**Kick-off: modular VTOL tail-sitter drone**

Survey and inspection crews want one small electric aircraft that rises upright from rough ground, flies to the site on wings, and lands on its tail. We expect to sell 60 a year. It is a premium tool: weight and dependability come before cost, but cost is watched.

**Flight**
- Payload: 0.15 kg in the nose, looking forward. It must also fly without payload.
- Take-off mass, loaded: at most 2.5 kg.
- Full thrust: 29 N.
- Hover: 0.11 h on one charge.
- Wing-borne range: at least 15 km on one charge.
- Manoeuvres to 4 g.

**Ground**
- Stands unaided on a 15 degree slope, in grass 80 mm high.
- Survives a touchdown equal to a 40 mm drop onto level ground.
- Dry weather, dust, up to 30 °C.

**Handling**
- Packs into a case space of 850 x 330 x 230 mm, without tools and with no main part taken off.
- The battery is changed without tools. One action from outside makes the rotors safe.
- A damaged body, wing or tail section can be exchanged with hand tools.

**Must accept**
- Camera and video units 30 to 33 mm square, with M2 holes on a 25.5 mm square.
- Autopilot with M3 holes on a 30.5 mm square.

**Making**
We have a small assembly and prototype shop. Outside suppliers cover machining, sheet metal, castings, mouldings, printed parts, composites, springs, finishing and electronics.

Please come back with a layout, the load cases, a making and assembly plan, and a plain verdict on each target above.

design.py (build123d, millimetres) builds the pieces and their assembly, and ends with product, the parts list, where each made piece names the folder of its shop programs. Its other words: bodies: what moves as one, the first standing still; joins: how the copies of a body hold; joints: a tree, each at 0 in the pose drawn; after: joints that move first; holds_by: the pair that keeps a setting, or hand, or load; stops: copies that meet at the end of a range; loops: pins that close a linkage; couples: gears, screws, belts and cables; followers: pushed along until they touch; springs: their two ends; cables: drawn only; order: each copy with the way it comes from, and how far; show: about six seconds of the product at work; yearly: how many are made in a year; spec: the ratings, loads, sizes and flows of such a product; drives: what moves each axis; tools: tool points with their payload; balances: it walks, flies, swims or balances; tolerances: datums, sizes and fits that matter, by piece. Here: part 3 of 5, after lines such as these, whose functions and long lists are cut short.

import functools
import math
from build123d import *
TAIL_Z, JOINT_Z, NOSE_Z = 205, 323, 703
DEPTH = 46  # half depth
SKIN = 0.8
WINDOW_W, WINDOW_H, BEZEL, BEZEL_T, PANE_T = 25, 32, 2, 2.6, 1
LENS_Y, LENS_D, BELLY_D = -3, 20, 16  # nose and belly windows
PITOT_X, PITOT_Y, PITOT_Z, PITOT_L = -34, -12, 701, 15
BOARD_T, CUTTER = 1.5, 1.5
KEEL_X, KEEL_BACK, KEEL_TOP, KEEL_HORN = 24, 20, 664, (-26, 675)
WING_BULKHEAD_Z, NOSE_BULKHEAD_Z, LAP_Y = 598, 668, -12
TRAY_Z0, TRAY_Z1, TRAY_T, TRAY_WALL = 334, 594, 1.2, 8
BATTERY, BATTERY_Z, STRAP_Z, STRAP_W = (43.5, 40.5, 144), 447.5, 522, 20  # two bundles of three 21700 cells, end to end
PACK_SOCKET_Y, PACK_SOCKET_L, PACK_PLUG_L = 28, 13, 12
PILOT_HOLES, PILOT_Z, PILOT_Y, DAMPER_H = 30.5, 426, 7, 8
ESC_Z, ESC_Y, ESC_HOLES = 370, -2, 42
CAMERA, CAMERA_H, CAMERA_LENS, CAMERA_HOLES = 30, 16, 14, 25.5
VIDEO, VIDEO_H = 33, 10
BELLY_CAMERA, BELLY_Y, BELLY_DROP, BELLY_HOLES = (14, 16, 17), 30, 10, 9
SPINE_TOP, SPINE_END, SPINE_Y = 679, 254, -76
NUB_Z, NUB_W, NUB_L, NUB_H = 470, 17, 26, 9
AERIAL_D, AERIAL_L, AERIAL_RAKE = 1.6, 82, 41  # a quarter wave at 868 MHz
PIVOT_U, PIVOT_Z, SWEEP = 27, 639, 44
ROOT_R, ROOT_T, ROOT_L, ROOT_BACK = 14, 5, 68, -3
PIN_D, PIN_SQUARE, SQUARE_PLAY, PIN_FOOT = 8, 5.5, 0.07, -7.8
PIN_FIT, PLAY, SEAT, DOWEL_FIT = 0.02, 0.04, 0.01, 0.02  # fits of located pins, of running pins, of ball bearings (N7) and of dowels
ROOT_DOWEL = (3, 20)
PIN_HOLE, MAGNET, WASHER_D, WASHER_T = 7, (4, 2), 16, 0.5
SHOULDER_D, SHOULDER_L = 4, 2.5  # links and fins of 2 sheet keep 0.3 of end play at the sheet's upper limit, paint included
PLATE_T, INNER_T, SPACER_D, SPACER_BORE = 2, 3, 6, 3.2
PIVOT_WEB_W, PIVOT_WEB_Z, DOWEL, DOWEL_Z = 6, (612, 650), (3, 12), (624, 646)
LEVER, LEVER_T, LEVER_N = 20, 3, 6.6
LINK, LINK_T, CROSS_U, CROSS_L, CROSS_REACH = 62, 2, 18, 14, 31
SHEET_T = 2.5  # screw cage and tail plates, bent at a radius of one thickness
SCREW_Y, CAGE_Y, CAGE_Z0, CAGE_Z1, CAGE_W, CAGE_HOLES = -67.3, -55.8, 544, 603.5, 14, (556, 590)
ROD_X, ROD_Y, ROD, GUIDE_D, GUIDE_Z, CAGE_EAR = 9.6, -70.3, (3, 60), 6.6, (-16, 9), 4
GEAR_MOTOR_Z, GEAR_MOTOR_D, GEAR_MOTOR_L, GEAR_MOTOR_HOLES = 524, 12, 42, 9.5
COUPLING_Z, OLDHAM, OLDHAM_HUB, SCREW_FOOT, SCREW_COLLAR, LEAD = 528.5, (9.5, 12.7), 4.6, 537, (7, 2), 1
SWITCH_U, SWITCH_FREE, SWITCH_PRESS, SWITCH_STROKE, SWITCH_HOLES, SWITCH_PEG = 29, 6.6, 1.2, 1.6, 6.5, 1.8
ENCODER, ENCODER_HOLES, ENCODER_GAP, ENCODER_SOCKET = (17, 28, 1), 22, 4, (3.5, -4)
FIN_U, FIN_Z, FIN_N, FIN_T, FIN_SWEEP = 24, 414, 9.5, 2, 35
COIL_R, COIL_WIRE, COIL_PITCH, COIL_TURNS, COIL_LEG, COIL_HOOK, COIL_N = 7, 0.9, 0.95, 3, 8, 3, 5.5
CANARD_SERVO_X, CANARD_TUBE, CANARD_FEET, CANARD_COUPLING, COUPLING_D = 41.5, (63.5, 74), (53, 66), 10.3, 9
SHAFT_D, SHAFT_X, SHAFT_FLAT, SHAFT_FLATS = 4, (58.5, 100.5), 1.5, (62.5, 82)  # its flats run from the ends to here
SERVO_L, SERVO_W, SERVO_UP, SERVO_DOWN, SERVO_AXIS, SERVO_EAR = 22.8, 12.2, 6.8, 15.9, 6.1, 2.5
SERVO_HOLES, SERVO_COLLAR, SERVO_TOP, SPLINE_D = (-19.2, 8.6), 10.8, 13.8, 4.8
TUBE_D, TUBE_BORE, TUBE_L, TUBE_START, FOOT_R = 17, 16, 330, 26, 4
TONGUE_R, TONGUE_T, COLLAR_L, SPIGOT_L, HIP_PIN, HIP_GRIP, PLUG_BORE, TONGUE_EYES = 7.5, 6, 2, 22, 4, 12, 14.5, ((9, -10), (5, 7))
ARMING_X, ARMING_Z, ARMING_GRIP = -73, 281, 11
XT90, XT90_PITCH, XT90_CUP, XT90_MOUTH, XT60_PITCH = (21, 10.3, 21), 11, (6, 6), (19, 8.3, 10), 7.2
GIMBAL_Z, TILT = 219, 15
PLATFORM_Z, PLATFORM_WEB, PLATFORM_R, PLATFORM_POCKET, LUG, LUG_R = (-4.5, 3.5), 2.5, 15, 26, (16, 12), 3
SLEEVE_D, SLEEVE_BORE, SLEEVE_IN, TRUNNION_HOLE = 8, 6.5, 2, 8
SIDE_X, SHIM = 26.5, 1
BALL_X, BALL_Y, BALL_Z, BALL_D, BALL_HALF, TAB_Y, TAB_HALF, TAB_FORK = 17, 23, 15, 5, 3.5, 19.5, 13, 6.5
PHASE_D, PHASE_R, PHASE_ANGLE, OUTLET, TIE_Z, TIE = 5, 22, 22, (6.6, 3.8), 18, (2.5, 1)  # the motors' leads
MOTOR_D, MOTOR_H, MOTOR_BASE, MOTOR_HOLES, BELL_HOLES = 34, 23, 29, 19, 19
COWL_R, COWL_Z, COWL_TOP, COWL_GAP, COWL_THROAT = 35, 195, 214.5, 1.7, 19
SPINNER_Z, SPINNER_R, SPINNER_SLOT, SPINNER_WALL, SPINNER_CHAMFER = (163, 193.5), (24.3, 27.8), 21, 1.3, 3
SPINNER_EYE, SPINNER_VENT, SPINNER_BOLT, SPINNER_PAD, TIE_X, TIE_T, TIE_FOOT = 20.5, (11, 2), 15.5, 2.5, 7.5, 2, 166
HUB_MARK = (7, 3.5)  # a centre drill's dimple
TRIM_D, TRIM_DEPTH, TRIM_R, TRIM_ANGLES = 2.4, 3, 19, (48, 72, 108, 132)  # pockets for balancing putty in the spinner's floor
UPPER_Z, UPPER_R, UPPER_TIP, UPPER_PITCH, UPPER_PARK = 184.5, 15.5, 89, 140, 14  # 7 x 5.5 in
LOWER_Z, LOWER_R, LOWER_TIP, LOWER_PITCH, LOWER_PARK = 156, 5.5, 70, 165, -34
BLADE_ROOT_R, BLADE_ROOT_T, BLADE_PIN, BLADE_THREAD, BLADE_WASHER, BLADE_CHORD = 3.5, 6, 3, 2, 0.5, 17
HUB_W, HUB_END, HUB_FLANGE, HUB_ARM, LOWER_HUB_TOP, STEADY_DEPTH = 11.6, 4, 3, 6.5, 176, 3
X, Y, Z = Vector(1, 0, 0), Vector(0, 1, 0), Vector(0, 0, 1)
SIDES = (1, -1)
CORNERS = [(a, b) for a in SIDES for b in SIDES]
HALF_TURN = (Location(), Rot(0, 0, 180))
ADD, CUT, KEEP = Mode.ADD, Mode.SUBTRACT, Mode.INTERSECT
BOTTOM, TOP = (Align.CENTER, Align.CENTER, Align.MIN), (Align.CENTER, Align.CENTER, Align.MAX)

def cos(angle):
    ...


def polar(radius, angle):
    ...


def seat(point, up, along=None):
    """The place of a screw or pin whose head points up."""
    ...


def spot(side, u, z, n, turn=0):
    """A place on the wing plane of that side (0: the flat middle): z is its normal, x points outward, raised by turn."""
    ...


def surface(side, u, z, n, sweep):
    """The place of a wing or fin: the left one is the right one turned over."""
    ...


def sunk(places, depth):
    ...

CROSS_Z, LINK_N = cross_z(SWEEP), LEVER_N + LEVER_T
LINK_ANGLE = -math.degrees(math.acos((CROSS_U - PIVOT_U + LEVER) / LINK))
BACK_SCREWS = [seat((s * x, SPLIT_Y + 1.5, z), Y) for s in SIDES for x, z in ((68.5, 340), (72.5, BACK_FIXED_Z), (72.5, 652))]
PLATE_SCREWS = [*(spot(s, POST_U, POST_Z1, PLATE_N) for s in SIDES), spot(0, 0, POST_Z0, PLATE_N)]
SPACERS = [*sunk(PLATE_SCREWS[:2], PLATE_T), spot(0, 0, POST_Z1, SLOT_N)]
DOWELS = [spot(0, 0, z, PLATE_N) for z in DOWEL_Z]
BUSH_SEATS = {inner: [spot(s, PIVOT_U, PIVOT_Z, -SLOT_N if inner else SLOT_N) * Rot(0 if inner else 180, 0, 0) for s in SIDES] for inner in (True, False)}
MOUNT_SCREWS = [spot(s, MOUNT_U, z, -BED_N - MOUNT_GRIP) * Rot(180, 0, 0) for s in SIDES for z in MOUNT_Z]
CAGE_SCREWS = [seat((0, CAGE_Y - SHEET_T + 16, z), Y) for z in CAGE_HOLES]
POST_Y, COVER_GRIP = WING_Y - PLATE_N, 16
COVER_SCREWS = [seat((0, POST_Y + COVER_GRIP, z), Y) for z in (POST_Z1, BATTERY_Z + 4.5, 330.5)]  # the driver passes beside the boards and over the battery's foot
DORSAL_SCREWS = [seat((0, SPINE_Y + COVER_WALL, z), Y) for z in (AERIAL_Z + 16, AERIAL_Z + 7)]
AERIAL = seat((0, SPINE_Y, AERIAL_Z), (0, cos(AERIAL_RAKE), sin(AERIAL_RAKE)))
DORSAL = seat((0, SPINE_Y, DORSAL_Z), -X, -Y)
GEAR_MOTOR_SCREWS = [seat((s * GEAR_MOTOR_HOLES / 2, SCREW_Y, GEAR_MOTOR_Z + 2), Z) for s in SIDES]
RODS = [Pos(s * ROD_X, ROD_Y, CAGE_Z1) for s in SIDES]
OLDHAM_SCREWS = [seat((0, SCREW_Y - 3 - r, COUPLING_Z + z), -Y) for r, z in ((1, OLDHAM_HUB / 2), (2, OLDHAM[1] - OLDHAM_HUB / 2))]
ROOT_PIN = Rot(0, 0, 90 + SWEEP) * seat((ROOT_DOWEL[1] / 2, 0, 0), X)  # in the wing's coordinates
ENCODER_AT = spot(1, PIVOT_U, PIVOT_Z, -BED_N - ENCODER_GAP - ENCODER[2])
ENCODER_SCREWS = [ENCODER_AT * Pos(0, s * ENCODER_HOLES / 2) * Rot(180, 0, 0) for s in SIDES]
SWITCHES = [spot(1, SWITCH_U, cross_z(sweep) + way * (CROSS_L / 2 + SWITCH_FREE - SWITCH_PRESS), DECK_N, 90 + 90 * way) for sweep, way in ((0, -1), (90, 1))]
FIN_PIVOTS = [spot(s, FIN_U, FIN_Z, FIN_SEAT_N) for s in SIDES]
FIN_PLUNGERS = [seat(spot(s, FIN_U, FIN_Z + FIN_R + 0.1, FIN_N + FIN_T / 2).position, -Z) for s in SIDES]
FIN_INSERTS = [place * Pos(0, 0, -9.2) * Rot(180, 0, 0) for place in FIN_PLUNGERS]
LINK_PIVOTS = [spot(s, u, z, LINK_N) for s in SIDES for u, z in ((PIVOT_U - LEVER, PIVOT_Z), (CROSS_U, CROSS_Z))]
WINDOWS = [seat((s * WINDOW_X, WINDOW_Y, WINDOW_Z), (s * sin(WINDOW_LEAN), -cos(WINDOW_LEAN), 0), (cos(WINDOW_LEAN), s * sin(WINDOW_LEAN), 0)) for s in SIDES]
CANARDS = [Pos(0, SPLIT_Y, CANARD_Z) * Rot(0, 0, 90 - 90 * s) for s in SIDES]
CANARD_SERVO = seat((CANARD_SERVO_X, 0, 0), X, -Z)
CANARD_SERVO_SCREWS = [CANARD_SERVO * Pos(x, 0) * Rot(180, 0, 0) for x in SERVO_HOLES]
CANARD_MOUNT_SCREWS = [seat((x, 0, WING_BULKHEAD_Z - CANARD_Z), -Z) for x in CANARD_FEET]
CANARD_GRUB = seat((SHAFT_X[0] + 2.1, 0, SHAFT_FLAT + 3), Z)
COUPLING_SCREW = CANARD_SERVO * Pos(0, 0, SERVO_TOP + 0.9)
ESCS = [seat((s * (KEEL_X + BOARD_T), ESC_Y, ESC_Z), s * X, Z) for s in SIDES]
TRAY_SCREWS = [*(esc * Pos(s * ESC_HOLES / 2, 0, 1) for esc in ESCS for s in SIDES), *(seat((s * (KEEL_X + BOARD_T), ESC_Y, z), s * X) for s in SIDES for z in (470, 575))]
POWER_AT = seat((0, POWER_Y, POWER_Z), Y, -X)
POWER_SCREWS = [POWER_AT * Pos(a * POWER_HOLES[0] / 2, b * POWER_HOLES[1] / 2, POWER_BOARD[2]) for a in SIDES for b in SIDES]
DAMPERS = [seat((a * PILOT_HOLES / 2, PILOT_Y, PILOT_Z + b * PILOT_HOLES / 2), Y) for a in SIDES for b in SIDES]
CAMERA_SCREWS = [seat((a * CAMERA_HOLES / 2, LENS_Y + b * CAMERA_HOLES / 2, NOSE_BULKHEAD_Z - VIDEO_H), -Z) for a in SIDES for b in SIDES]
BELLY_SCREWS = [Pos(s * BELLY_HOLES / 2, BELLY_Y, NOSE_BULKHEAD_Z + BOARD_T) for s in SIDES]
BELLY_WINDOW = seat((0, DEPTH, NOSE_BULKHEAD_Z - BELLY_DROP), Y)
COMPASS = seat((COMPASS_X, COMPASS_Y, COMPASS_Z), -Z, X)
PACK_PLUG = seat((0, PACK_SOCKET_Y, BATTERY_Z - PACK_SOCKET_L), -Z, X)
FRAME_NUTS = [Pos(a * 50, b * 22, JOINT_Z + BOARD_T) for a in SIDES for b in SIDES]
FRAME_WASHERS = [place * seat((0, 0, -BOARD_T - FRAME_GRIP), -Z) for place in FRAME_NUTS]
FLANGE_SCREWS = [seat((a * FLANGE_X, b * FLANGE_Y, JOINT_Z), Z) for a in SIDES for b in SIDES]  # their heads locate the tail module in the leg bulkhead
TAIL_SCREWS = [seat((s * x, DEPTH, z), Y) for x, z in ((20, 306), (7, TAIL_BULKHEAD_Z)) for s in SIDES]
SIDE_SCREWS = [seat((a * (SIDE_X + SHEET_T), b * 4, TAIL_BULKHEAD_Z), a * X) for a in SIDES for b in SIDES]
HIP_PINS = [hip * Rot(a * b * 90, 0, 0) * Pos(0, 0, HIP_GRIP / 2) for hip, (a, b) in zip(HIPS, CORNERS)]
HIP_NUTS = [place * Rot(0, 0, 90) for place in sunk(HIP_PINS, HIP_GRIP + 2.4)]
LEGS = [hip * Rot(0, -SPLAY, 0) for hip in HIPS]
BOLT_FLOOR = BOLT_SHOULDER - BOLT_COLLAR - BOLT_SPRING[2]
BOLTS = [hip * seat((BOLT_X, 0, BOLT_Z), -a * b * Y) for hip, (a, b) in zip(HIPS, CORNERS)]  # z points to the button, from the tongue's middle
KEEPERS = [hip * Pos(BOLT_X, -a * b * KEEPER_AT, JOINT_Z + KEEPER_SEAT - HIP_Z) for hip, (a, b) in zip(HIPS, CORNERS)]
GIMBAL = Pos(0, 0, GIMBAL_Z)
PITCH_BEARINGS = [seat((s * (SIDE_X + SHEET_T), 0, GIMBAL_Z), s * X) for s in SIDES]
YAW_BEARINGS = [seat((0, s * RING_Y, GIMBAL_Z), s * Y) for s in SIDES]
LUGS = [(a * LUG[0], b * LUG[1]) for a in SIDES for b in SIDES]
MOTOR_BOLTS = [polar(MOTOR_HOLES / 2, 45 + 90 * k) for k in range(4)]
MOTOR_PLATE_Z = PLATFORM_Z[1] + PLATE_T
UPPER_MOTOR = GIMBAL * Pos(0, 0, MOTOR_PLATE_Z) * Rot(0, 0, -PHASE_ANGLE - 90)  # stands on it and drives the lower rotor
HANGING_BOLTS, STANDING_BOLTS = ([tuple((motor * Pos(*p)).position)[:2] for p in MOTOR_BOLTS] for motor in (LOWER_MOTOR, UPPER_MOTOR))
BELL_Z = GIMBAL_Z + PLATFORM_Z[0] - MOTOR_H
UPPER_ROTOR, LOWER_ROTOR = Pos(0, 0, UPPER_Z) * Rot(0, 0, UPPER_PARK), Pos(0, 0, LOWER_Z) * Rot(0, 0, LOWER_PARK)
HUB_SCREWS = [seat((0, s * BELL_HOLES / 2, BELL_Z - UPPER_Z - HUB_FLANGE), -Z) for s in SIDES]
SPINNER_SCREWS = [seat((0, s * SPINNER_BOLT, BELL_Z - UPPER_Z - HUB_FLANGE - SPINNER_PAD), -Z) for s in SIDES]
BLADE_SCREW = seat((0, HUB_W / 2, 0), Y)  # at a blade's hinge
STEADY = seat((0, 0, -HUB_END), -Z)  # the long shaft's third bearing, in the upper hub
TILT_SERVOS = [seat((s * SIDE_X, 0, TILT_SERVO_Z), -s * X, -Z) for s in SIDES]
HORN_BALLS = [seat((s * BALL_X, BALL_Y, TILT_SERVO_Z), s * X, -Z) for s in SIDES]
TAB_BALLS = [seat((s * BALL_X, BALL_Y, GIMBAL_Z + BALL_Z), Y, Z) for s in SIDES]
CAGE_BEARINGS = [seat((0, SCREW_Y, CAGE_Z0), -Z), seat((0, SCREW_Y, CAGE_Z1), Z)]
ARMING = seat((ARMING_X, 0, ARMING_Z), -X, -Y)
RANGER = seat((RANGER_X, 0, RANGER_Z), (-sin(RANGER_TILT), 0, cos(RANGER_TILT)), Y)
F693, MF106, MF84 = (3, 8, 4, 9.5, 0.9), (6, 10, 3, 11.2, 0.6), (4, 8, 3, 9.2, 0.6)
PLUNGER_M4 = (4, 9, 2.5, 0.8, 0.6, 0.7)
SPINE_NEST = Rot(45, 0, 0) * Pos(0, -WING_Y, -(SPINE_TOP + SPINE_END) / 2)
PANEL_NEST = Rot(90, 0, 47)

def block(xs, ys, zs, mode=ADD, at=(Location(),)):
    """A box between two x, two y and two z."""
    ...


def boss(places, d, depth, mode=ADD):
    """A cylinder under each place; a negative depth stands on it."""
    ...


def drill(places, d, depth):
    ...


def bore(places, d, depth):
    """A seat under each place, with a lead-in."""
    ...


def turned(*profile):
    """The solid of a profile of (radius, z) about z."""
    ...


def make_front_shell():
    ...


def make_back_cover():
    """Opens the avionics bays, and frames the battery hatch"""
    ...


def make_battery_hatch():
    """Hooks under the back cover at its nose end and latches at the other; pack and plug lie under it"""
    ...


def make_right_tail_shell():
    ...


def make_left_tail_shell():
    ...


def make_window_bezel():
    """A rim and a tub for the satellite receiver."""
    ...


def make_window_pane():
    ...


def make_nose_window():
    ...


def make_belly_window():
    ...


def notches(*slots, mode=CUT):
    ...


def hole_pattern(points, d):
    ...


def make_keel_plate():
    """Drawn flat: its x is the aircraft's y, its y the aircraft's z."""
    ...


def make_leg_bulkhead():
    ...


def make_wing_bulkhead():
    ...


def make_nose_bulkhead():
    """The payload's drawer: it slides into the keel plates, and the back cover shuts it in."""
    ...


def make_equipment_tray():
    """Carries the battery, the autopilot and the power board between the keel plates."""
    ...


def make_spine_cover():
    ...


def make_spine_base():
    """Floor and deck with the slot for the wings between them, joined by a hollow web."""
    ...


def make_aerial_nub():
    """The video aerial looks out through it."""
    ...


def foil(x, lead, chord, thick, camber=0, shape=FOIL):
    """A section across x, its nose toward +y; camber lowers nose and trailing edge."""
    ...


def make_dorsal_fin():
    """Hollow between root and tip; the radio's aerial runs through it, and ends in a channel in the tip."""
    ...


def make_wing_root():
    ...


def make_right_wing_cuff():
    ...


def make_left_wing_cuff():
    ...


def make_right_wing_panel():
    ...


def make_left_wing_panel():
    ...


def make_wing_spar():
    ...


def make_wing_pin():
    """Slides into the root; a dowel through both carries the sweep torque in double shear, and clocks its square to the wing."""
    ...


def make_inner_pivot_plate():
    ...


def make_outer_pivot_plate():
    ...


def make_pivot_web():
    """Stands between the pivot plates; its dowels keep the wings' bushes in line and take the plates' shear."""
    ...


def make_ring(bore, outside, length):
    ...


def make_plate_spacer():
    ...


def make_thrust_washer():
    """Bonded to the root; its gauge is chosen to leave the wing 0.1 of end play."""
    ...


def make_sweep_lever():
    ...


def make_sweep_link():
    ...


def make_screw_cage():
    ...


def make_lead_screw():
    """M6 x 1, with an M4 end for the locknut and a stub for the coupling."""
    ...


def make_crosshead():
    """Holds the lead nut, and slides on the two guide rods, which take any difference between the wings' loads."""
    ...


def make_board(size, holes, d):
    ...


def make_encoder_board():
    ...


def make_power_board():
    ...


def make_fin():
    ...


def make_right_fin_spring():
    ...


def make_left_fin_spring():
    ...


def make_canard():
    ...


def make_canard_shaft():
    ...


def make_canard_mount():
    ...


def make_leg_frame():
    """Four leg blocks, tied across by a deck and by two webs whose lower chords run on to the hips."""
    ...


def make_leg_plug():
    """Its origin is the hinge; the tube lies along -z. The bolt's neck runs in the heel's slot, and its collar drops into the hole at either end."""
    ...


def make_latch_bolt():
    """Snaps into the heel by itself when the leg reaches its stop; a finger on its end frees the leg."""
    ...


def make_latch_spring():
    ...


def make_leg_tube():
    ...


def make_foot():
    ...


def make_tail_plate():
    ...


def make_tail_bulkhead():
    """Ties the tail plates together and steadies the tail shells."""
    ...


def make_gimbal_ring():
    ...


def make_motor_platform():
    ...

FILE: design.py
def make_tail_cowl():
    """A ball about the gimbal's centre, which closes the tail at every tilt; its throat leads the cooling air along the motor."""
    floor, top, (x, y) = COWL_Z - GIMBAL_Z, PLATFORM_Z[0], LUG
    with BuildPart() as cowl:
        Sphere(COWL_R)
        block((-40, 40), (-40, 40), (floor, COWL_TOP - GIMBAL_Z), KEEP)
        with BuildPart(mode=CUT):
            Sphere(COWL_R - SKIN)
            block((-40, 40), (-40, 40), (floor + 1.2, 0), KEEP)
        boss([Pos(0, 0, floor)], 2 * (COWL_THROAT + SKIN), -10)
        Hole(COWL_THROAT)
        for a in SIDES:
            for b in SIDES:
                block((a * (x - 3.5), a * (x + 1.5)), (b * (y + 2.7), b * (y + 4.5)), (floor + 0.6, top))
                block((a * (x - 3.5), a * (x + 2.7)), (b * (y - 2.7), b * (y + 4.5)), (top - 1.5, top))
        Hole(MOTOR_D / 2 + 0.3)  # it is fitted over the bell
        drill([Pos(*p, top) for p in LUGS], 2.9, 1.5)
        drill([Pos(*p, top - 1.5) for p in LUGS], 5.2, COWL_R)
    return cowl.part

# ---------------------------------------------------------------- rotors

def blade_slots(hinge, washer=0.0):
    """The slots' inner end and roof stop the blade folded and spread."""
    with BuildSketch(Plane.XY.offset(BLADE_ROOT_R + 0.05)) as slots:
        with PolarLocations(hinge - BLADE_ROOT_R - 0.05 + 6, 2):
            with Locations((0, washer / 2)):
                RectangleRounded(12, BLADE_ROOT_T + washer + 0.1, 1.6)
    return slots.sketch


def blade_pins(hinge):
    return [turn * Pos(hinge, 0) * BLADE_SCREW for turn in HALF_TURN]


def make_upper_hub():
    """Bolted to the bell, metal on metal; the four ends of its flange are the spinner's pilot, cut in one set-up with the shaft's bore."""
    top = BELL_Z - UPPER_Z
    with BuildPart() as hub:
        with BuildSketch(Plane.XY.offset(-HUB_END)):
            RectangleRounded(2 * (UPPER_R + HUB_END), HUB_W, 1)
        extrude(amount=HUB_END + top)
        with BuildSketch(Plane.XY.offset(top)):
            Rectangle(3 * SPINNER_EYE, HUB_W)
            Rectangle(HUB_ARM, 3 * SPINNER_EYE)
            Circle(SPINNER_EYE, mode=KEEP)
            fillet(vertices().filter_by(lambda v: abs(abs(v.Y) - HUB_W / 2) < 0.01 and abs(v.X) < UPPER_R), 2.1)
        extrude(amount=-HUB_FLANGE)
        extrude(blade_slots(UPPER_R, BLADE_WASHER), amount=-20, mode=CUT)
        drill([Pos(0, 0, top)], 6, 20)
        drill([STEADY], MF84[1] - 0.2, STEADY_DEPTH + 0.6)
        bore([STEADY], MF84[1] - SEAT, STEADY_DEPTH)
        drill(HUB_SCREWS, 2.7, HUB_FLANGE)
        with Locations((*HUB_MARK, -HUB_END)):
            Cone(0.6, 0, 0.6, align=BOTTOM, mode=CUT)
        drill(sunk(SPINNER_SCREWS, SPINNER_PAD), 2.5, HUB_FLANGE)
        drill(blade_pins(UPPER_R), BLADE_THREAD, HUB_W)
        drill(blade_pins(UPPER_R), BLADE_PIN, HUB_W / 2)
    return hub.part


SHAFT_PILOT, SHAFT_THREAD = 3, 5


def make_lower_hub():
    """Screws onto the long shaft, while a pin spanner holds the bell by its windows; the drive tightens it, and threadlocker holds it when the motor brakes."""
    top = LOWER_HUB_TOP - LOWER_Z
    with BuildPart() as hub:
        with BuildSketch(Plane.XY.offset(-HUB_END)):
            RectangleRounded(2 * (LOWER_R + HUB_END) - 1.6, HUB_W, 2.4)
        extrude(amount=2 * HUB_END + 2)
        boss([Pos(0, 0, top)], 8, top - HUB_END)
        extrude(blade_slots(LOWER_R), amount=-20, mode=CUT)
        drill([Pos(0, 0, top)], 4, SHAFT_PILOT)
        drill([Pos(0, 0, top)], 3, SHAFT_PILOT + SHAFT_THREAD + 2.5)
        drill(blade_pins(LOWER_R), BLADE_THREAD, HUB_W)
        drill(blade_pins(LOWER_R), BLADE_PIN, HUB_W / 2)
    return hub.part


def spinner_body(inset):
    with BuildPart() as solid:
        for z, radius in zip(SPINNER_Z, SPINNER_R):
            with BuildSketch(Plane.XY.offset(z - UPPER_Z)):
                RegularPolygon(radius - inset, 8, rotation=22.5)
                fillet(vertices(), 4)
        loft()
    return solid.part


def make_spinner():
    """Two hollow facetted halves, between which the upper blades hang. A closed rim and two ties hold them together at speed,
    and the rim's vents make it the fan that draws air through the tail and the motors. Its eye is bored to the hub's pilot.
    Painted, it is balanced on its own hub in two planes to G6.3, by putty in the floor's pockets and cuts in the rim; the notch goes to the hub's mark."""
    low, high = (z - UPPER_Z for z in SPINNER_Z)
    rim, half, wide = BELL_Z - UPPER_Z - HUB_FLANGE, SPINNER_SLOT / 2, (-40, 40)
    ties = [(s * (TIE_X - TIE_T / 2), s * (TIE_X + TIE_T / 2)) for s in SIDES]
    trims = [turn * seat((*polar(TRIM_R, angle), low), -Z) for turn in HALF_TURN for angle in TRIM_ANGLES]
    with BuildPart() as rooms:
        add(spinner_body(SPINNER_WALL))
        block(wide, wide, (low + SPINNER_WALL, rim), KEEP)
        block(wide, (-half - SPINNER_WALL, half + SPINNER_WALL), (low, high), CUT)
        for xs in ties:
            block(xs, wide, (low, high), CUT)
        block((-TIE_X, TIE_X), (SPINNER_BOLT - 3, 40), (rim - SPINNER_PAD, high), CUT, HALF_TURN)
    with BuildPart() as slot:
        block(wide, (-half, half), (low, rim))
        for xs in ties:
            block(xs, wide, (TIE_FOOT - UPPER_Z, -HUB_END - 1), CUT)
    with BuildPart() as spinner:
        add(spinner_body(0))
        chamfer(spinner.edges().group_by(Axis.Z)[-1], SPINNER_CHAMFER)
        fillet(spinner.edges().group_by(Axis.Z)[0], 1.5)
        add([rooms.part, slot.part], mode=CUT)
        boss(sunk(trims, 0.5), TRIM_D + 1.8, TRIM_DEPTH + 0.4)
        drill(trims, TRIM_D, TRIM_DEPTH)
        drill([seat((HUB_MARK[0], half + 0.1, low), -Z)], 1.2, 0.5)
        drill([Pos(0, 0, high)], 2 * SPINNER_EYE, high - rim)
        block((SPINNER_EYE - 3, 40), (-SPINNER_VENT[0] / 2, SPINNER_VENT[0] / 2), (rim + 1.5, rim + 1.5 + SPINNER_VENT[1]), CUT, [Rot(0, 0, a) for a in (45, 90, 135, 225, 270, 315)])
        drill(sunk(HUB_SCREWS, HUB_FLANGE), 5.4, -HUB_FLANGE - 2)
        drill(SPINNER_SCREWS, 2.7, SPINNER_PAD)
        drill(SPINNER_SCREWS, 5.4, low - high)
        drill(blade_pins(UPPER_R), 5.4, -20)  # a blade is changed with the spinner on
    return spinner.part


def make_blade(hinge, tip, pitch):
    """A folding blade, hanging from its pin; +x turns upward as it spreads."""
    length = tip - hinge
    with BuildPart() as blade:
        with BuildSketch(Plane.XZ):
            Circle(BLADE_ROOT_R)
            notches((-BLADE_ROOT_R, BLADE_ROOT_R, -5, 0), mode=ADD)
        extrude(amount=BLADE_ROOT_T / 2, both=True)
        fillet([e for e in blade.edges().filter_by(Plane.XZ) if e.center().Z > -4.9], 1.6)
        drill([seat((0, 5, 0), Y)], BLADE_PIN + 0.06, 10)
        sections = []
        for share, width, thick in ((0, 0.4, 3.8), (0.13, 0.7, 2.8), (0.3, 0.96, 1.9), (0.52, 1, 1.4), (0.74, 0.85, 1.1), (0.9, 0.58, 0.8), (1, 0.2, 0.5)):
            station = 4.5 + share * (length - 4.5)
            twist = min(math.degrees(math.atan(pitch / (2 * math.pi * (hinge + station)))), 38)
            sections.append(Rot(0, 90, 0) * Rot(twist, 0, 0) * foil(station, 0.45 * BLADE_CHORD * width, BLADE_CHORD * width, thick))
        loft(sections)
    return blade.part


def make_upper_blade():
    return make_blade(UPPER_R, UPPER_TIP, UPPER_PITCH)


def make_lower_blade():
    return mirror(make_blade(LOWER_R, LOWER_TIP, LOWER_PITCH), about=Plane.XZ)


# ---------------------------------------------------------------- bought units

def make_outrunner_stator():
    """Base with its air inlets and the leads' outlet, bearing tube and wound stator; the base lies on z = 0."""
    with BuildPart() as stator:
        Cylinder(MOTOR_BASE / 2, 4.5, align=BOTTOM)
        drill([Pos(*polar(MOTOR_BASE / 2, angle)) for angle in (90, 180, 270)], 10, -4.5)
        with BuildSketch():
            with Locations((PHASE_R / 2, 0)):
                SlotCenterToCenter(PHASE_R - 2, OUTLET[0])
        extrude(amount=OUTLET[1])
        Cylinder(5.5, MOTOR_H - 3.6, align=BOTTOM)
        with BuildSketch(Plane.XY.offset(7)):
            Circle(8)
            with PolarLocations(10.4, 12):
                RectangleRounded(7, 3.6, 0.6)
        extrude(amount=9.5)
        Hole(3.03)
        drill([Location()], SLEEVE_D, -SLEEVE_IN - 0.1)  # the mouth of the bearing bore
        drill([Pos(*p) for p in MOTOR_BOLTS], 3, -4.5)
    return stator.part


def bell():
    """With windows in its face."""
    with BuildPart() as part:
        boss([Pos(0, 0, MOTOR_H)], MOTOR_D, MOTOR_H - 5)
        chamfer(part.edges().group_by(Axis.Z)[-1], 0.8)
        drill([Pos(0, 0, MOTOR_H - 3.5)], 28.6, MOTOR_H)
        drill([Pos(*polar(10.8, angle), MOTOR_H) for angle in (0, 55, 125, 180, 235, 305)], 6, 4)
        block((12, MOTOR_D), (-3, 3), (MOTOR_H - 6, MOTOR_H - 3.5), CUT, [Rot(0, 0, a) for a in range(0, 360, 36)])
    return part.part


def make_hollow_shaft_bell():
    with BuildPart() as rotor:
        add(bell())
        boss([Pos(0, 0, MOTOR_H + 6)], 5.98, MOTOR_H + 6)
        Hole(2.2)
        drill([Pos(0, s * BELL_HOLES / 2, MOTOR_H) for s in SIDES], 2.5, 4)
    return rotor.part


SHAFT_END = LOWER_HUB_TOP - SHAFT_PILOT - GIMBAL_Z - MOTOR_PLATE_Z


def make_long_shaft_bell():
    with BuildPart() as rotor:
        add(bell())
        boss([Pos(0, 0, MOTOR_H)], 5.98, MOTOR_H)
        boss([Location()], 3.98, -SHAFT_END)
        boss([Pos(0, 0, SHAFT_END)], 3, SHAFT_THREAD)
    return rotor.part


def make_servo_case():
    """The underside of the ears lies on z = 0, the output points up."""
    mid = SERVO_AXIS - SERVO_L / 2
    with BuildPart() as case:
        with BuildSketch(Plane.XY.offset(-SERVO_DOWN)):
            with Locations((mid, 0)):
                RectangleRounded(SERVO_L, SERVO_W, 0.6)
        extrude(amount=SERVO_DOWN + SERVO_UP)
        with BuildSketch():
            with Locations((mid, 0)):
                RectangleRounded(32.3, SERVO_W, 1)
            hole_pattern([(x, 0) for x in SERVO_HOLES], 2.3)
        extrude(amount=SERVO_EAR)
        boss([Pos(0, 0, SERVO_COLLAR)], 11.6, 5)
        boss([Pos(-6.6, 0, SERVO_COLLAR)], 5.6, 5)
        drill([Pos(0, 0, SERVO_COLLAR)], SPLINE_D + 0.06, 5)
    return case.part


def make_servo_output():
    with BuildPart() as output:
        boss([Pos(0, 0, SERVO_TOP)], SPLINE_D, SERVO_TOP - SERVO_COLLAR + 4.95)
        drill([Pos(0, 0, SERVO_TOP)], 2, 5)
    return output.part


HORN_Z = SIDE_X - BALL_X + BALL_HALF


def make_servo_horn():
    """In the servo's coordinates, its arm along +y."""
    with BuildPart() as horn:
        with BuildSketch(Plane.XY.offset(HORN_Z)):
            with Locations((0, BALL_Y / 2)):
                SlotCenterToCenter(BALL_Y, 5.4, rotation=90)
            Circle(4)
            hole_pattern([(0, BALL_Y)], 2)
        extrude(amount=2)
        boss([Pos(0, 0, HORN_Z)], 8, 1.8)
        drill([Pos(0, 0, SERVO_TOP)], SPLINE_D, 5)
        Hole(1.1)
    return horn.part


COUPLING_X = CANARD_SERVO_X + SERVO_COLLAR + 0.2


def make_canard_coupling():
    """Along z from the servo's side: the spline's socket, a web for its screw, and the shaft's bore."""
    socket = CANARD_SERVO_X + SERVO_TOP - COUPLING_X
    with BuildPart() as coupling:
        Cylinder(COUPLING_D / 2, CANARD_COUPLING, align=BOTTOM)
        chamfer(coupling.edges().filter_by(GeomType.CIRCLE), 0.4)
        Hole(1.1)
        drill([Location()], SPLINE_D, -socket)
        drill([Pos(0, 0, CANARD_COUPLING)], SHAFT_D + 0.02, CANARD_COUPLING - socket - 0.9)
        drill([seat((-5, 0, CANARD_GRUB.position.X - COUPLING_X), -X)], 3, 5)
    return coupling.part


def make_link_ball():
    with BuildPart() as ball:
        Sphere(BALL_D / 2)
        Cylinder(1.45, 2 * BALL_HALF)
        Hole(1.02)
    return ball.part


def make_link_socket():
    """Its shank points along +x."""
    with BuildPart() as socket:
        Cylinder(3.7, 2.2)
        block((2, 7), (-1.8, 1.8), (-1.1, 1.1))
        boss([seat((15, 0, 0), X)], 4.2, 9)
        Sphere(BALL_D / 2 + 0.02, mode=CUT)
        drill([seat((15, 0, 0), X)], 2, 8)
    return socket.part


OLDHAM_THREADS = [seat((0, -OLDHAM[0] / 2, place.position.Z - COUPLING_Z), -Y) for place in OLDHAM_SCREWS]


def make_gear_motor():
    with BuildPart() as motor:
        Cylinder(GEAR_MOTOR_D / 2, GEAR_MOTOR_L, align=TOP)
        with Locations((0, 0, -17)):
            Torus(GEAR_MOTOR_D / 2, 0.3, mode=CUT)
        Cylinder(2.5, 1, align=BOTTOM)
        drill([Pos(0, 0, 1)], 3.04, 7)
        drill([Pos(s * GEAR_MOTOR_HOLES / 2, 0) for s in SIDES], 2, 4)
    return motor.part


def make_gear_motor_shaft():
    with BuildPart() as shaft:
        boss([Pos(0, 0, 9)], 2.98, 14.95)
        block((-2, 2), (-1, -2), (3, 9), CUT)
    return shaft.part


def make_screw_coupling():
    """Oldham coupling: two hubs and the disc that slides between them, drawn as one"""
    d, length = OLDHAM
    with BuildPart() as coupling:
        Cylinder(d / 2, OLDHAM_HUB, align=BOTTOM)
        Cylinder(d / 2 - 0.3, length, align=BOTTOM)
        boss([Pos(0, 0, length)], d, OLDHAM_HUB)
        drill([Location()], 3, -OLDHAM_HUB)
        drill([Pos(0, 0, length)], 4.02, OLDHAM_HUB)
        drill(OLDHAM_THREADS, 3, d / 2)
    return coupling.part


def make_switch_case():
    with BuildPart() as case:
        block((-6.4, 6.4), (-1.5, 5), (0, 5.8))
        block((-0.25, 0.25), (-5, -1.5), (2.3, 3.5), at=[Pos(x, 0) for x in (-5.08, 0, 5.08)])
        drill([Pos(s * SWITCH_HOLES / 2, 0) for s in SIDES], 2, -6)
        drill([seat((0, 5, 2.9), Y)], 1.66, 2.7)
    return case.part


def make_switch_plunger():
    with BuildPart() as plunger:
        boss([seat((0, SWITCH_FREE, 2.9), Y)], 1.6, 2.6)
    return plunger.part


def make_plunger_body(d, length, ball, stroke, slot, deep):
    """Its nose lies on z = 0, the ball stands out toward +z."""
    lip = 0.06 * ball
    with BuildPart() as body:
        Cylinder(d / 2, length, align=TOP)
        chamfer(body.edges().filter_by(GeomType.CIRCLE), 0.08 * d)
        drill([Location()], 2 * math.sqrt((ball / 2) ** 2 - (ball / 2 - stroke - lip) ** 2) + 0.04, lip)  # rolled in, keeps the ball
        drill([Pos(0, 0, -lip)], ball + 0.1, 0.6 * length)
        block((-d, d), (-slot / 2, slot / 2), (-length, deep - length), CUT)
    return body.part


def make_plunger_ball(d, length, ball, stroke, slot, deep):
    with BuildPart() as part:
        with Locations((0, 0, stroke - ball / 2)):
            Sphere(ball / 2)
    return part.part


def make_bearing_outer(bore, outside, width, flange, lip):
    """The flange's underside lies on z = 0."""
    mid, step = (bore + outside) / 4, (outside - bore) / 12
    return turned((mid + step, lip), (flange / 2, lip), (flange / 2, 0), (outside / 2, 0), (outside / 2, lip - width), (mid + step, lip - width),
                  (mid + step, lip - width + 0.4), (mid - step + 0.02, lip - width + 0.4), (mid - step + 0.02, lip - 0.4), (mid + step, lip - 0.4))


def make_bearing_inner(bore, outside, width, flange, lip):
    inside = (bore + outside) / 4 - (outside - bore) / 12
    return turned((bore / 2, lip), (inside, lip), (inside, lip - width), (bore / 2, lip - width))


def make_bush(bore, outside, length, flange, lip):
    """The flange's underside lies on z = 0."""
    r = bore / 2 + 0.02
    return turned((r, lip), (flange / 2, lip), (flange / 2, 0), (outside / 2, 0), (outside / 2, lip - length + 0.3), (outside / 2 - 0.2, lip - length), (r, lip - length))


def pack_outline(grow=0.0, tray=0.0):
    """Round three cells, two of which lie on the tray."""
    r = BATTERY[0] / 4
    cells = [(-r, r + tray), (r, r + tray), (0, BATTERY[1] - r + tray)]
    with BuildSketch() as outline:
        Polygon(*cells, align=None)
        offset(amount=r + grow)
        if tray:
            notches((-2 * r - grow, 2 * r + grow, -grow, r + tray), mode=ADD)
    return outline.sketch


def make_battery():
    """Its XT90 socket stands out of the tail end."""
    socket = Pos(0, -TRAY_T, -BATTERY_Z) * PACK_PLUG
    with BuildPart() as pack:
        extrude(pack_outline(), amount=BATTERY[2])
        chamfer(pack.edges().filter_by(Plane.XY), 0.8)
        block((-XT90[0] / 2, XT90[0] / 2), (-XT90[1] / 2, XT90[1] / 2), (-PACK_SOCKET_L - 1, 0), at=[socket])
        xt90_mouth(socket)
    return pack.part


def make_battery_strap():
    with BuildPart() as strap:
        extrude(pack_outline(1, TRAY_T), amount=STRAP_W / 2, both=True)
        extrude(pack_outline(0, TRAY_T), amount=STRAP_W / 2, both=True, mode=CUT)
    return strap.part


def make_autopilot():
    with BuildPart() as pilot:
        add(make_board((37, 37, 1.6), [(a * PILOT_HOLES / 2, b * PILOT_HOLES / 2) for a in SIDES for b in SIDES], 3.2))
        block((-7, 7), (-7, 7), (1, 3.2))
        block((-10, 10), (13, 18), (1, 5.8), at=[Rot(0, 0, a) for a in (0, 90, 180, 270)])  # keyed sockets
    return pilot.part


def make_damper():
    with BuildPart() as damper:
        Cylinder(3.5, DAMPER_H, align=BOTTOM)
        Cylinder(1.5, 4, align=TOP)
        drill([Pos(0, 0, DAMPER_H)], 3, 5)
    return damper.part


def make_speed_controller():
    with BuildPart() as esc:
        with BuildSketch():
            RectangleRounded(ESC_HOLES + 7, 18, 2)
            hole_pattern([(s * ESC_HOLES / 2, 0) for s in SIDES], 2.4)
        extrude(amount=1)
        block((-17, 17), (-9, 9), (0, 5))
        block((-17, 17), (-0.6, 0.6), (4, 8), at=[Pos(0, y) for y in (-8.4, -4.2, 0, 4.2, 8.4)])
    return esc.part


def make_camera():
    with BuildPart() as camera:
        with BuildSketch():
            RectangleRounded(CAMERA, CAMERA, 3)
        extrude(amount=CAMERA_H)
        Cylinder(7, CAMERA_H + CAMERA_LENS, align=BOTTOM)
        boss([Pos(0, 0, CAMERA_H + CAMERA_LENS)], 17, 6)
        drill([Pos(a * CAMERA_HOLES / 2, b * CAMERA_HOLES / 2) for a in SIDES for b in SIDES], 2, -5)
    return camera.part


def make_belly_camera():
    """Hangs under z = 0 and looks along +y: at the horizon in hover, at the ground in cruise."""
    w, length, h = BELLY_CAMERA
    with BuildPart() as camera:
        Box(w, length, h, align=TOP)
        fillet(camera.edges().filter_by(Axis.Y), 1)
        boss([seat((0, DEPTH - 2.4 - BELLY_Y, -BELLY_DROP), Y)], 10, length / 2)
        drill([Pos(s * BELLY_HOLES / 2, 0) for s in SIDES], 2, 4.5)
    return camera.part


def make_video_transmitter():
    """Hangs under z = 0, its fins down."""
    with BuildPart() as unit:
        with BuildSketch():
            RectangleRounded(VIDEO, VIDEO, 3)
            hole_pattern([(a * CAMERA_HOLES / 2, b * CAMERA_HOLES / 2) for a, b in CORNERS], 2.2)
        extrude(amount=-VIDEO_H)
        block((-1, 1), (-VIDEO, VIDEO), (-VIDEO_H, 3 - VIDEO_H), CUT, [Pos(x, 0) for x in range(-8, 9, 4)])
    return unit.part


def make_module(length, width, height):
    """A small sensor or radio module: a board with a can on it."""
    with BuildPart() as module:
        Box(length, width, 1, align=BOTTOM)
        Box(length - 2, width - 2, height, align=BOTTOM)
    return module.part


def xt90_mouth(place):
    block((-XT90_MOUTH[0] / 2, XT90_MOUTH[0] / 2), (-XT90_MOUTH[1] / 2, XT90_MOUTH[1] / 2), (-XT90_MOUTH[2], 0), CUT, [place])


def make_arming_socket():
    """XT90, with its two solder cups; its mouth lies on z = 0."""
    with BuildPart() as socket:
        Box(*XT90, align=TOP)
        xt90_mouth(Location())
        boss([Pos(s * XT90_PITCH / 2, 0, -XT90[2]) for s in SIDES], *XT90_CUP)
    return socket.part


def make_xt90_plug(grip, radius):
    with BuildPart() as plug:
        Box(*XT90[:2], grip, align=BOTTOM)
        fillet(plug.edges().filter_by(Plane.XY).group_by(Axis.Z)[-1] + plug.edges().filter_by(Axis.Z), radius)
        Box(XT90_MOUTH[0] + 0.04, XT90_MOUTH[1] + 0.04, XT90_MOUTH[2], align=TOP)  # a friction fit in its socket
    return plug.part


def make_lead_tie():
    """Drawn closed round a lead, which stands on the origin, and the finger behind it."""
    r, back = PHASE_D / 2, PHASE_D / 2 + PLATE_T
    with BuildPart() as tie:
        with BuildSketch():
            for grow, mode in ((TIE[1], ADD), (0, CUT)):
                Circle(r + grow, mode=mode)
                notches((-r - grow, r + grow, 0, -back - grow), mode=mode)
            notches((r, r + 4, -back, -back + 4), mode=ADD)
        extrude(amount=TIE[0] / 2, both=True)
    return tie.part


# ---------------------------------------------------------------- fasteners

def make_screw(d, length, head, height, socket, domed):
    with BuildPart() as screw:
        add(turned((0, height), (0.25 * head if domed else head / 2 - 0.1 * d, height), *([(0.42 * head, 0.58 * height)] if domed else []), (head / 2, 0.15 * height if domed else 0.9 * height),
                   (head / 2, 0), (d / 2, 0), (d / 2, 0.12 * d - length), (0.38 * d, -length), (0, -length)))
        with BuildSketch(Plane.XY.offset(height)):
            RegularPolygon(socket / 2, 6, major_radius=False)
        extrude(amount=-0.6 * height, mode=CUT)
    return screw.part


def make_button_screw(d, length):
    """ISO 7380"""
    return make_screw(d, length, *{2.5: (4.7, 1.4, 1.5), 3: (5.7, 1.65, 2), 4: (7.6, 2.2, 2.5)}[d], True)


def make_cap_screw(length):
    """ISO 4762 M2"""
    return make_screw(2, length, 3.8, 2, 1.5, False)


def make_tapping_screw(length):
    with BuildPart() as screw:
        add(turned((0, 1.8), (1.4, 1.8), (2.1, 1.05), (2.1, 0), (1.1, 0), (1.1, 1.75 - length), (0.2, -length), (0, -length)))
        block((-1, 1), (-0.25, 0.25), (0.9, 2), CUT, [Rot(0, 0, a) for a in (0, 90)])
    return screw.part


def make_shoulder_screw(shoulder, head, tail, d=SHOULDER_D, thread=3, height=2):
    """The shoulder's end lies on z = 0."""
    top, r, t = shoulder + height, (d - PLAY) / 2, thread / 2
    with BuildPart() as screw:
        add(turned((0, top), (head / 2 - 0.25, top), (head / 2, top - 0.3), (head / 2, shoulder), (r, shoulder), (r, 0), (t, 0), (t, 0.3 - tail), (t - 0.3, -tail), (0, -tail)))
        with BuildSketch(Plane.XY.offset(top)):
            RegularPolygon(1, 6, major_radius=False)
        extrude(amount=-1.4, mode=CUT)
    return screw.part


def make_blade_washer():
    """Three waves, drawn at their working height."""
    strip = 0.1
    wave = (BLADE_WASHER + 0.05 - strip) / 2
    rims = [Edge.make_spline([(*polar(d / 2, a), wave + wave * cos(3 * a)) for a in range(0, 360, 10)], periodic=True) for d in (BLADE_PIN + 0.2, 6)]
    with BuildPart() as washer:
        extrude(Face.make_surface_from_curves(*rims), amount=strip, dir=Z)
    return washer.part


def make_set_screw(length):
    with BuildPart() as screw:
        add(turned((0, 0), (1.5, 0), (1.5, 0.36 - length), (1.15, -length), (0, -length)))
        with BuildSketch():
            RegularPolygon(0.75, 6, major_radius=False)
        extrude(amount=-1.2, mode=CUT)
    return screw.part


def make_nut(d, flats, height, collar=0):
    with BuildPart() as nut:
        with BuildSketch():
            RegularPolygon(flats / 2, 6, major_radius=False)
        extrude(amount=height)
        add(turned((0, 0), (flats / 2, 0), (0.6 * flats, 0.08 * flats), (0.6 * flats, height - 0.08 * flats), (flats / 2, height), (0, height)), mode=KEEP)
        if collar:
            Cylinder(0.46 * flats, height + collar, align=BOTTOM)
        Hole(d / 2)
    return nut.part


def make_frame_nut():
    """M3, with a knurled shank; its body stands on z = 0."""
    return turned((1.5, 1.5), (2.8, 1.5), (2.8, 0), (2.15, 0), (2.15, -1.4), (1.5, -1.4))


def make_washer():
    """ISO 7089 M3"""
    with BuildPart() as washer:
        Cylinder(3.5, 0.5, align=BOTTOM)
        Hole(1.6)
    return washer.part


def make_dowel(d, length):
    with BuildPart() as dowel:
        Cylinder(d / 2, length, align=BOTTOM)
        chamfer(dowel.edges().filter_by(GeomType.CIRCLE), d / 10)
    return dowel.part


def make_rod(d, length):
    with BuildPart() as rod:
        Cylinder(d / 2, length, align=TOP)
    return rod.part


# ---------------------------------------------------------------- what goes where

NAMES = ("right", "left")
WINGS = [surface(s, PIVOT_U, PIVOT_Z, 0, SWEEP) for s in SIDES]
PINS = [spot(s, PIVOT_U, PIVOT_Z, 0, 90 - 90 * s) for s in SIDES]
FINS = [surface(s, FIN_U, FIN_Z, FIN_N + FIN_T / 2, FIN_SWEEP) for s in SIDES]
NUB = seat((0, SPINE_Y, NUB_Z), -Y, X)
CANARD_BUSHES = [place * seat((x, 0, 0), way * X) for place in CANARDS for x, way in zip(CANARD_TUBE, (-1, 1))]
WING_BUSHES = [*BUSH_SEATS[True], *BUSH_SEATS[False]]
PLATFORM_SCREWS = [GIMBAL * Pos(*p, PLATFORM_Z[0] + PLATFORM_WEB) for p in HANGING_BOLTS]
BALLS = [*HORN_BALLS, *TAB_BALLS]

# The places of each kind of fastener, by its use
USES = {
    "Screw M3x6": {"lever": [pin * Pos(0, 0, LINK_N + 0.5) for pin in PINS], "hanging motor": PLATFORM_SCREWS,
                   "standing motor": [UPPER_MOTOR * Pos(*p, -PLATE_T) * Rot(180, 0, 0) for p in MOTOR_BOLTS],
                   "leg frame": sunk(FRAME_WASHERS, -0.5), "autopilot": sunk(DAMPERS, -DAMPER_H - 1.6), **{f"keeper {k}": [place] for k, place in enumerate(KEEPERS, 1)}},
    "Screw M3x10": {"pitch": sunk(PITCH_BEARINGS, -F693[4]), "yaw": sunk(YAW_BEARINGS, -F693[4])},
    "Screw M3x12": {"wing mount": MOUNT_SCREWS},
    "Screw M3x14": {"plates": PLATE_SCREWS},
    "Screw M3x20": {"spine": COVER_SCREWS},
    "Screw M2.5x5": {"motor plate": [GIMBAL * Pos(*p, MOTOR_PLATE_Z) for p in LUGS], "cowl": [GIMBAL * seat((*p, PLATFORM_Z[0] - 1.5), -Z) for p in LUGS], "tail shell": TAIL_SCREWS,
                     "tail": FLANGE_SCREWS, "spinner": [UPPER_ROTOR * place for place in SPINNER_SCREWS]},
    "Screw M2.5x6": {"back": BACK_SCREWS, "tail bulkhead": SIDE_SCREWS, "hub": [UPPER_ROTOR * place for place in HUB_SCREWS]},
    "Screw M2.5x16": {"cage": CAGE_SCREWS},
    "Screw M2x5": {"right servo": [TILT_SERVOS[0] * Pos(x, 0, SERVO_EAR) for x in SERVO_HOLES], "left servo": [TILT_SERVOS[1] * Pos(x, 0, SERVO_EAR) for x in SERVO_HOLES],
                   "right horn": [TILT_SERVOS[0] * Pos(0, 0, HORN_Z + 2)], "left horn": [TILT_SERVOS[1] * Pos(0, 0, HORN_Z + 2)], "gear motor": GEAR_MOTOR_SCREWS, "belly camera": BELLY_SCREWS,
                   "right canard": [CANARDS[0] * COUPLING_SCREW], "left canard": [CANARDS[1] * COUPLING_SCREW]},
    "Screw M2x8": {"encoder": ENCODER_SCREWS},
    "Screw M2x10": {"right horn": sunk(HORN_BALLS[:1], -BALL_HALF), "left horn": sunk(HORN_BALLS[1:], -BALL_HALF), "tab": sunk(TAB_BALLS, -BALL_HALF)},
    "Screw M2x16": {"camera": CAMERA_SCREWS},
    "Tapping screw": {"power board": POWER_SCREWS, "dorsal fin": DORSAL_SCREWS, **{f"{side} mount": [place * p for p in CANARD_MOUNT_SCREWS] for side, place in zip(NAMES, CANARDS)}},
    "Long tapping screw": {"tray": TRAY_SCREWS, **{f"{side} servo": [place * p for p in CANARD_SERVO_SCREWS] for side, place in zip(NAMES, CANARDS)}},
    "Shoulder screw": {"right lever": LINK_PIVOTS[:1], "left lever": LINK_PIVOTS[2:3], "crosshead": LINK_PIVOTS[1::2], "fins": FIN_PIVOTS},
    "Set screw": {"right canard": [CANARDS[0] * CANARD_GRUB], "left canard": [CANARDS[1] * CANARD_GRUB], "motor shaft": OLDHAM_SCREWS[:1], "lead screw": OLDHAM_SCREWS[1:]},
    "Insert M3": {"Equipment tray-1": DAMPERS, "Spine base-1": FIN_PIVOTS, "Spine cover-1": sunk(COVER_SCREWS, COVER_GRIP),
                  "Crosshead-1": LINK_PIVOTS[1::2], "Leg frame-1": KEEPERS},
    "Insert M4": {"Spine base-1": FIN_INSERTS},
    "Insert M2.5": {"Front shell-1": sunk(BACK_SCREWS, 1.5), "Leg frame-1": sunk(TAIL_SCREWS[:2], SKIN), "Tail bulkhead-1": [*sunk(SIDE_SCREWS, SHEET_T), *sunk(TAIL_SCREWS[2:], SKIN)]},
}


def places(piece):
    return [place for group in USES[piece].values() for place in group]


if __name__ == "__main__":
    keel_plate, bezel, pane = make_keel_plate(), make_window_bezel(), make_window_pane()
    wing_root, wing_spar, wing_pin = make_wing_root(), make_wing_spar(), make_wing_pin()
    lever, link, spacer, thrust_washer, fin = make_sweep_lever(), make_sweep_link(), make_plate_spacer(), make_thrust_washer(), make_fin()
    canard, canard_shaft, coupling, canard_mount = make_canard(), make_canard_shaft(), make_canard_coupling(), make_canard_mount()
    leg_plug, leg_tube, foot, tail_plate = make_leg_plug(), make_leg_tube(), make_foot(), make_tail_plate()
    upper_blade, lower_blade, stator = make_upper_blade(), make_lower_blade(), make_outrunner_stator()
    servo_case, servo_output, horn, ball, socket = make_servo_case(), make_servo_output(), make_servo_horn(), make_link_ball(), make_link_socket()
    switch_case, switch_plunger, damper, esc = make_switch_case(), make_switch_plunger(), make_damper(), make_speed_controller()
    wing_bush, canard_bush, race, cone = make_bush(PIN_D, 10, 3, 15, 1), make_bush(4, 5.5, 4, 9.5, 0.75), make_bearing_outer(*F693), make_bearing_inner(*F693)
    fin_plunger, fin_ball, latch_bolt, latch_spring = make_plunger_body(*PLUNGER_M4), make_plunger_ball(*PLUNGER_M4), make_latch_bolt(), make_latch_spring()
    m3 = {length: make_button_screw(3, length) for length in (6, 10, 12, 14, 20)}
    m25 = {length: make_button_screw(2.5, length) for length in (5, 6, 16)}
    m2 = {length: make_cap_screw(length) for length in (5, 8, 10, 16)}
    tapping_screw, long_tapping_screw, shoulder_screw, set_screw = make_tapping_screw(6.5), make_tapping_screw(9.5), make_shoulder_screw(SHOULDER_L, 6.5, 3), make_set_screw(3)
    insert = {d: make_ring(d, d + 1, 4) for d in (2.5, 3, 4)}
    hip_pin, hip_nut, blade_pin, blade_washer, link_rod = make_shoulder_screw(HIP_GRIP, 6, 4), make_nut(3, 5.5, 2.4), make_shoulder_screw(9, 5, 2.5, BLADE_PIN, BLADE_THREAD, 1.5), make_blade_washer(), make_rod(2, 20)
    root_dowel, dowel, guide_rod, frame_nut, lead_tie = make_dowel(*ROOT_DOWEL), make_dowel(*DOWEL), make_dowel(*ROD), make_frame_nut(), make_lead_tie()
    shim, washer, standoff, satnav = make_ring(3.05, 4.5, SHIM), make_washer(), make_ring(2.2, 4, ENCODER_GAP), make_module(18, 18, 6)
    assembly = Compound(children=[
        Location() * make_front_shell(),  # Front shell-1
        Location() * make_back_cover(),  # Back cover-1
        Location() * make_battery_hatch(),  # Battery hatch-1
        Location() * make_right_tail_shell(),  # Right tail shell-1
        Location() * make_left_tail_shell(),  # Left tail shell-1
        *[place * bezel for place in WINDOWS],  # Window bezel
        *[place * pane for place in sunk(WINDOWS, 1.2 - BEZEL_T)],  # Window pane
        *[place * satnav for place in sunk(WINDOWS, 6)],  # Satellite receiver
        Pos(0, LENS_Y, NOSE_Z - PANE_T) * make_nose_window(),  # Nose window-1
        BELLY_WINDOW * Pos(0, 0, -PANE_T) * make_belly_window(),  # Belly window-1
        Pos(PITOT_X, PITOT_Y, PITOT_Z) * make_ring(1.5, 2, PITOT_L),  # Pitot tube-1
        *[seat((x, 0, 0), X, Y) * keel_plate for x in (KEEL_X, -KEEL_X - BOARD_T)],  # Keel plate
        Pos(0, 0, JOINT_Z) * make_leg_bulkhead(),  # Leg bulkhead-1
        *[place * frame_nut for place in FRAME_NUTS],  # Frame nut
        *[place * washer for place in FRAME_WASHERS],  # Frame washer
        Pos(0, 0, WING_BULKHEAD_Z) * make_wing_bulkhead(),  # Wing bulkhead-1
        Pos(0, 0, NOSE_BULKHEAD_Z) * make_nose_bulkhead(),  # Nose bulkhead-1
        Location() * make_equipment_tray(),  # Equipment tray-1
        Pos(0, TRAY_T, BATTERY_Z) * make_battery(),  # Battery-1
        PACK_PLUG * make_xt90_plug(PACK_PLUG_L, 1),  # Battery plug-1
        Pos(0, 0, STRAP_Z) * make_battery_strap(),  # Battery strap-1
        POWER_AT * make_power_board(),  # Power board-1
        *[place * damper for place in DAMPERS],  # Damper
        seat((0, PILOT_Y + DAMPER_H, PILOT_Z), Y, X) * make_autopilot(),  # Autopilot-1
        *[place * esc for place in ESCS],  # Speed controller
        seat((KEEL_X + BOARD_T, -24, 470), X, Y) * make_module(26, 12, 5),  # Radio-1
        seat((-49, -37.5, WING_BULKHEAD_Z + BOARD_T), Z, X) * make_module(18, 10, 7),  # Airspeed sensor-1
        Pos(0, LENS_Y, NOSE_BULKHEAD_Z + BOARD_T) * make_camera(),  # Camera-1
        Pos(0, BELLY_Y, NOSE_BULKHEAD_Z) * make_belly_camera(),  # Belly camera-1
        Pos(0, LENS_Y, NOSE_BULKHEAD_Z) * make_video_transmitter(),  # Video transmitter-1
        COMPASS * make_module(7.6, 11, 3),  # Compass-1
        SPINE_NEST.inverse() * make_spine_base(),  # Spine base-1
        SPINE_NEST.inverse() * make_spine_cover(),  # Spine cover-1
        NUB * make_aerial_nub(),  # Aerial nub-1
        NUB * Pos(0, 1, 5) * Rot(180, 0, 0) * make_module(7.6, 11, 3),  # Video aerial-1
        DORSAL * make_dorsal_fin(),  # Dorsal fin-1
        AERIAL * Pos(0, 0, -2) * make_rod(AERIAL_D, AERIAL_L),  # Aerial-1
        *[place * wing_root for place in WINGS],  # Wing root
        *[place * wing_spar for place in WINGS],  # Wing spar
        WINGS[0] * make_right_wing_cuff(),  # Right wing cuff-1
        WINGS[1] * make_left_wing_cuff(),  # Left wing cuff-1
        WINGS[0] * PANEL_NEST.inverse() * make_right_wing_panel(),  # Right wing panel-1
        WINGS[1] * PANEL_NEST.inverse() * make_left_wing_panel(),  # Left wing panel-1
        *[place * wing_pin for place in PINS],  # Wing pin
        *[place * ROOT_PIN * Pos(0, 0, -ROOT_DOWEL[1]) * root_dowel for place in WINGS],  # Root dowel
        PINS[0] * Pos(0, 0, PIN_FOOT) * make_dowel(*MAGNET),  # Encoder magnet-1
        *[place * wing_bush for place in WING_BUSHES],  # Wing bush
        *[pin * Pos(0, 0, (WASHER_T + way * (ROOT_T + WASHER_T)) / 2) * thrust_washer for pin in PINS for way in (-1, 1)],  # Thrust washer
        Location() * make_inner_pivot_plate(),  # Inner pivot plate-1
        Location() * make_outer_pivot_plate(),  # Outer pivot plate-1
        *[place * spacer for place in SPACERS],  # Plate spacer
        spot(0, 0, 0, 0) * make_pivot_web(),  # Pivot web-1
        *[place * dowel for place in sunk(DOWELS, DOWEL[1] + 0.3)],  # Plate dowel
        ENCODER_AT * make_encoder_board(),  # Encoder board-1
        *[place * standoff for place in sunk(ENCODER_SCREWS, ENCODER[2])],  # Encoder spacer
        *[spot(s, PIVOT_U, PIVOT_Z, LEVER_N, 180) * lever for s in SIDES],  # Sweep lever
        *[place * washer for place in sunk(PINS, -LINK_N)],  # Lever washer
        *[spot(s, PIVOT_U - LEVER, PIVOT_Z, LINK_N + (SHOULDER_L - LINK_T) / 2, LINK_ANGLE) * link for s in SIDES],  # Sweep link
        Location() * make_crosshead(),  # Crosshead-1
        Pos(0, SCREW_Y, CROSS_Z - 2.6) * make_nut(6, 10, 5.2),  # Lead nut-1
        Location() * make_screw_cage(),  # Screw cage-1
        *[place * guide_rod for place in sunk(RODS, ROD[1])],  # Guide rod
        Pos(0, SCREW_Y) * make_lead_screw(),  # Lead screw-1
        CAGE_BEARINGS[0] * make_bearing_outer(*MF106),  # Lower screw bearing outer-1
        CAGE_BEARINGS[0] * make_bearing_inner(*MF106),  # Lower screw bearing inner-1
        CAGE_BEARINGS[1] * make_bearing_outer(*MF84),  # Upper screw bearing outer-1
        CAGE_BEARINGS[1] * make_bearing_inner(*MF84),  # Upper screw bearing inner-1
        CAGE_BEARINGS[1] * Pos(0, 0, MF84[4] + 0.5) * make_ring(4.05, 5.5, 0.5),  # Screw shim-1
        CAGE_BEARINGS[1] * Pos(0, 0, MF84[4] + 0.5) * make_nut(4, 7, 3.2, 1.8),  # Locknut-1
        Pos(0, SCREW_Y, GEAR_MOTOR_Z) * make_gear_motor(),  # Gear motor-1
        Pos(0, SCREW_Y, GEAR_MOTOR_Z) * make_gear_motor_shaft(),  # Gear motor shaft-1
        Pos(0, SCREW_Y, COUPLING_Z) * make_screw_coupling(),  # Screw coupling-1
        *[place * switch_case for place in SWITCHES],  # Limit switch
        *[place * switch_plunger for place in SWITCHES],  # Limit switch plunger
        *[place * fin for place in FINS],  # Fin
        spot(1, FIN_U, FIN_Z, COIL_N) * make_right_fin_spring(),  # Right fin spring-1
        spot(-1, FIN_U, FIN_Z, COIL_N) * make_left_fin_spring(),  # Left fin spring-1
        *[place * fin_plunger for place in FIN_PLUNGERS],  # Fin plunger
        *[place * fin_ball for place in FIN_PLUNGERS],  # Fin plunger ball
        *[place * Rot(90, 0, 0) * canard for place in CANARDS],  # Canard
        *[place * canard_shaft for place in CANARDS],  # Canard shaft
        *[place * seat((COUPLING_X, 0, 0), X, -Z) * coupling for place in CANARDS],  # Canard coupling
        *[place * canard_mount for place in CANARDS],  # Canard mount
        *[place * canard_bush for place in CANARD_BUSHES],  # Canard bush
        *[place * CANARD_SERVO * servo_case for place in CANARDS],  # Canard servo
        *[place * CANARD_SERVO * servo_output for place in CANARDS],  # Canard servo output
        Location() * make_leg_frame(),  # Leg frame-1
        *[place * leg_plug for place in LEGS],  # Leg plug
        *[place * leg_tube for place in sunk(LEGS, TUBE_START)],  # Leg tube
        *[place * foot for place in sunk(LEGS, TUBE_START + TUBE_L)],  # Foot
        *[place * hip_pin for place in sunk(HIP_PINS, HIP_GRIP)],  # Hip pin
        *[place * hip_nut for place in HIP_NUTS],  # Hip nut
        *[place * latch_bolt for place in BOLTS],  # Latch bolt
        *[place * latch_spring for place in sunk(BOLTS, -BOLT_FLOOR)],  # Latch spring
        RANGER * make_module(14, 11, 4),  # Rangefinder-1
        ARMING * make_arming_socket(),  # Arming socket-1
        ARMING * make_xt90_plug(ARMING_GRIP, 3),  # Arming plug-1
        *[place * tail_plate for place in HALF_TURN],  # Tail plate
        Location() * make_tail_bulkhead(),  # Tail bulkhead-1
        GIMBAL * make_gimbal_ring(),  # Gimbal ring-1
        GIMBAL * make_motor_platform(),  # Motor platform-1
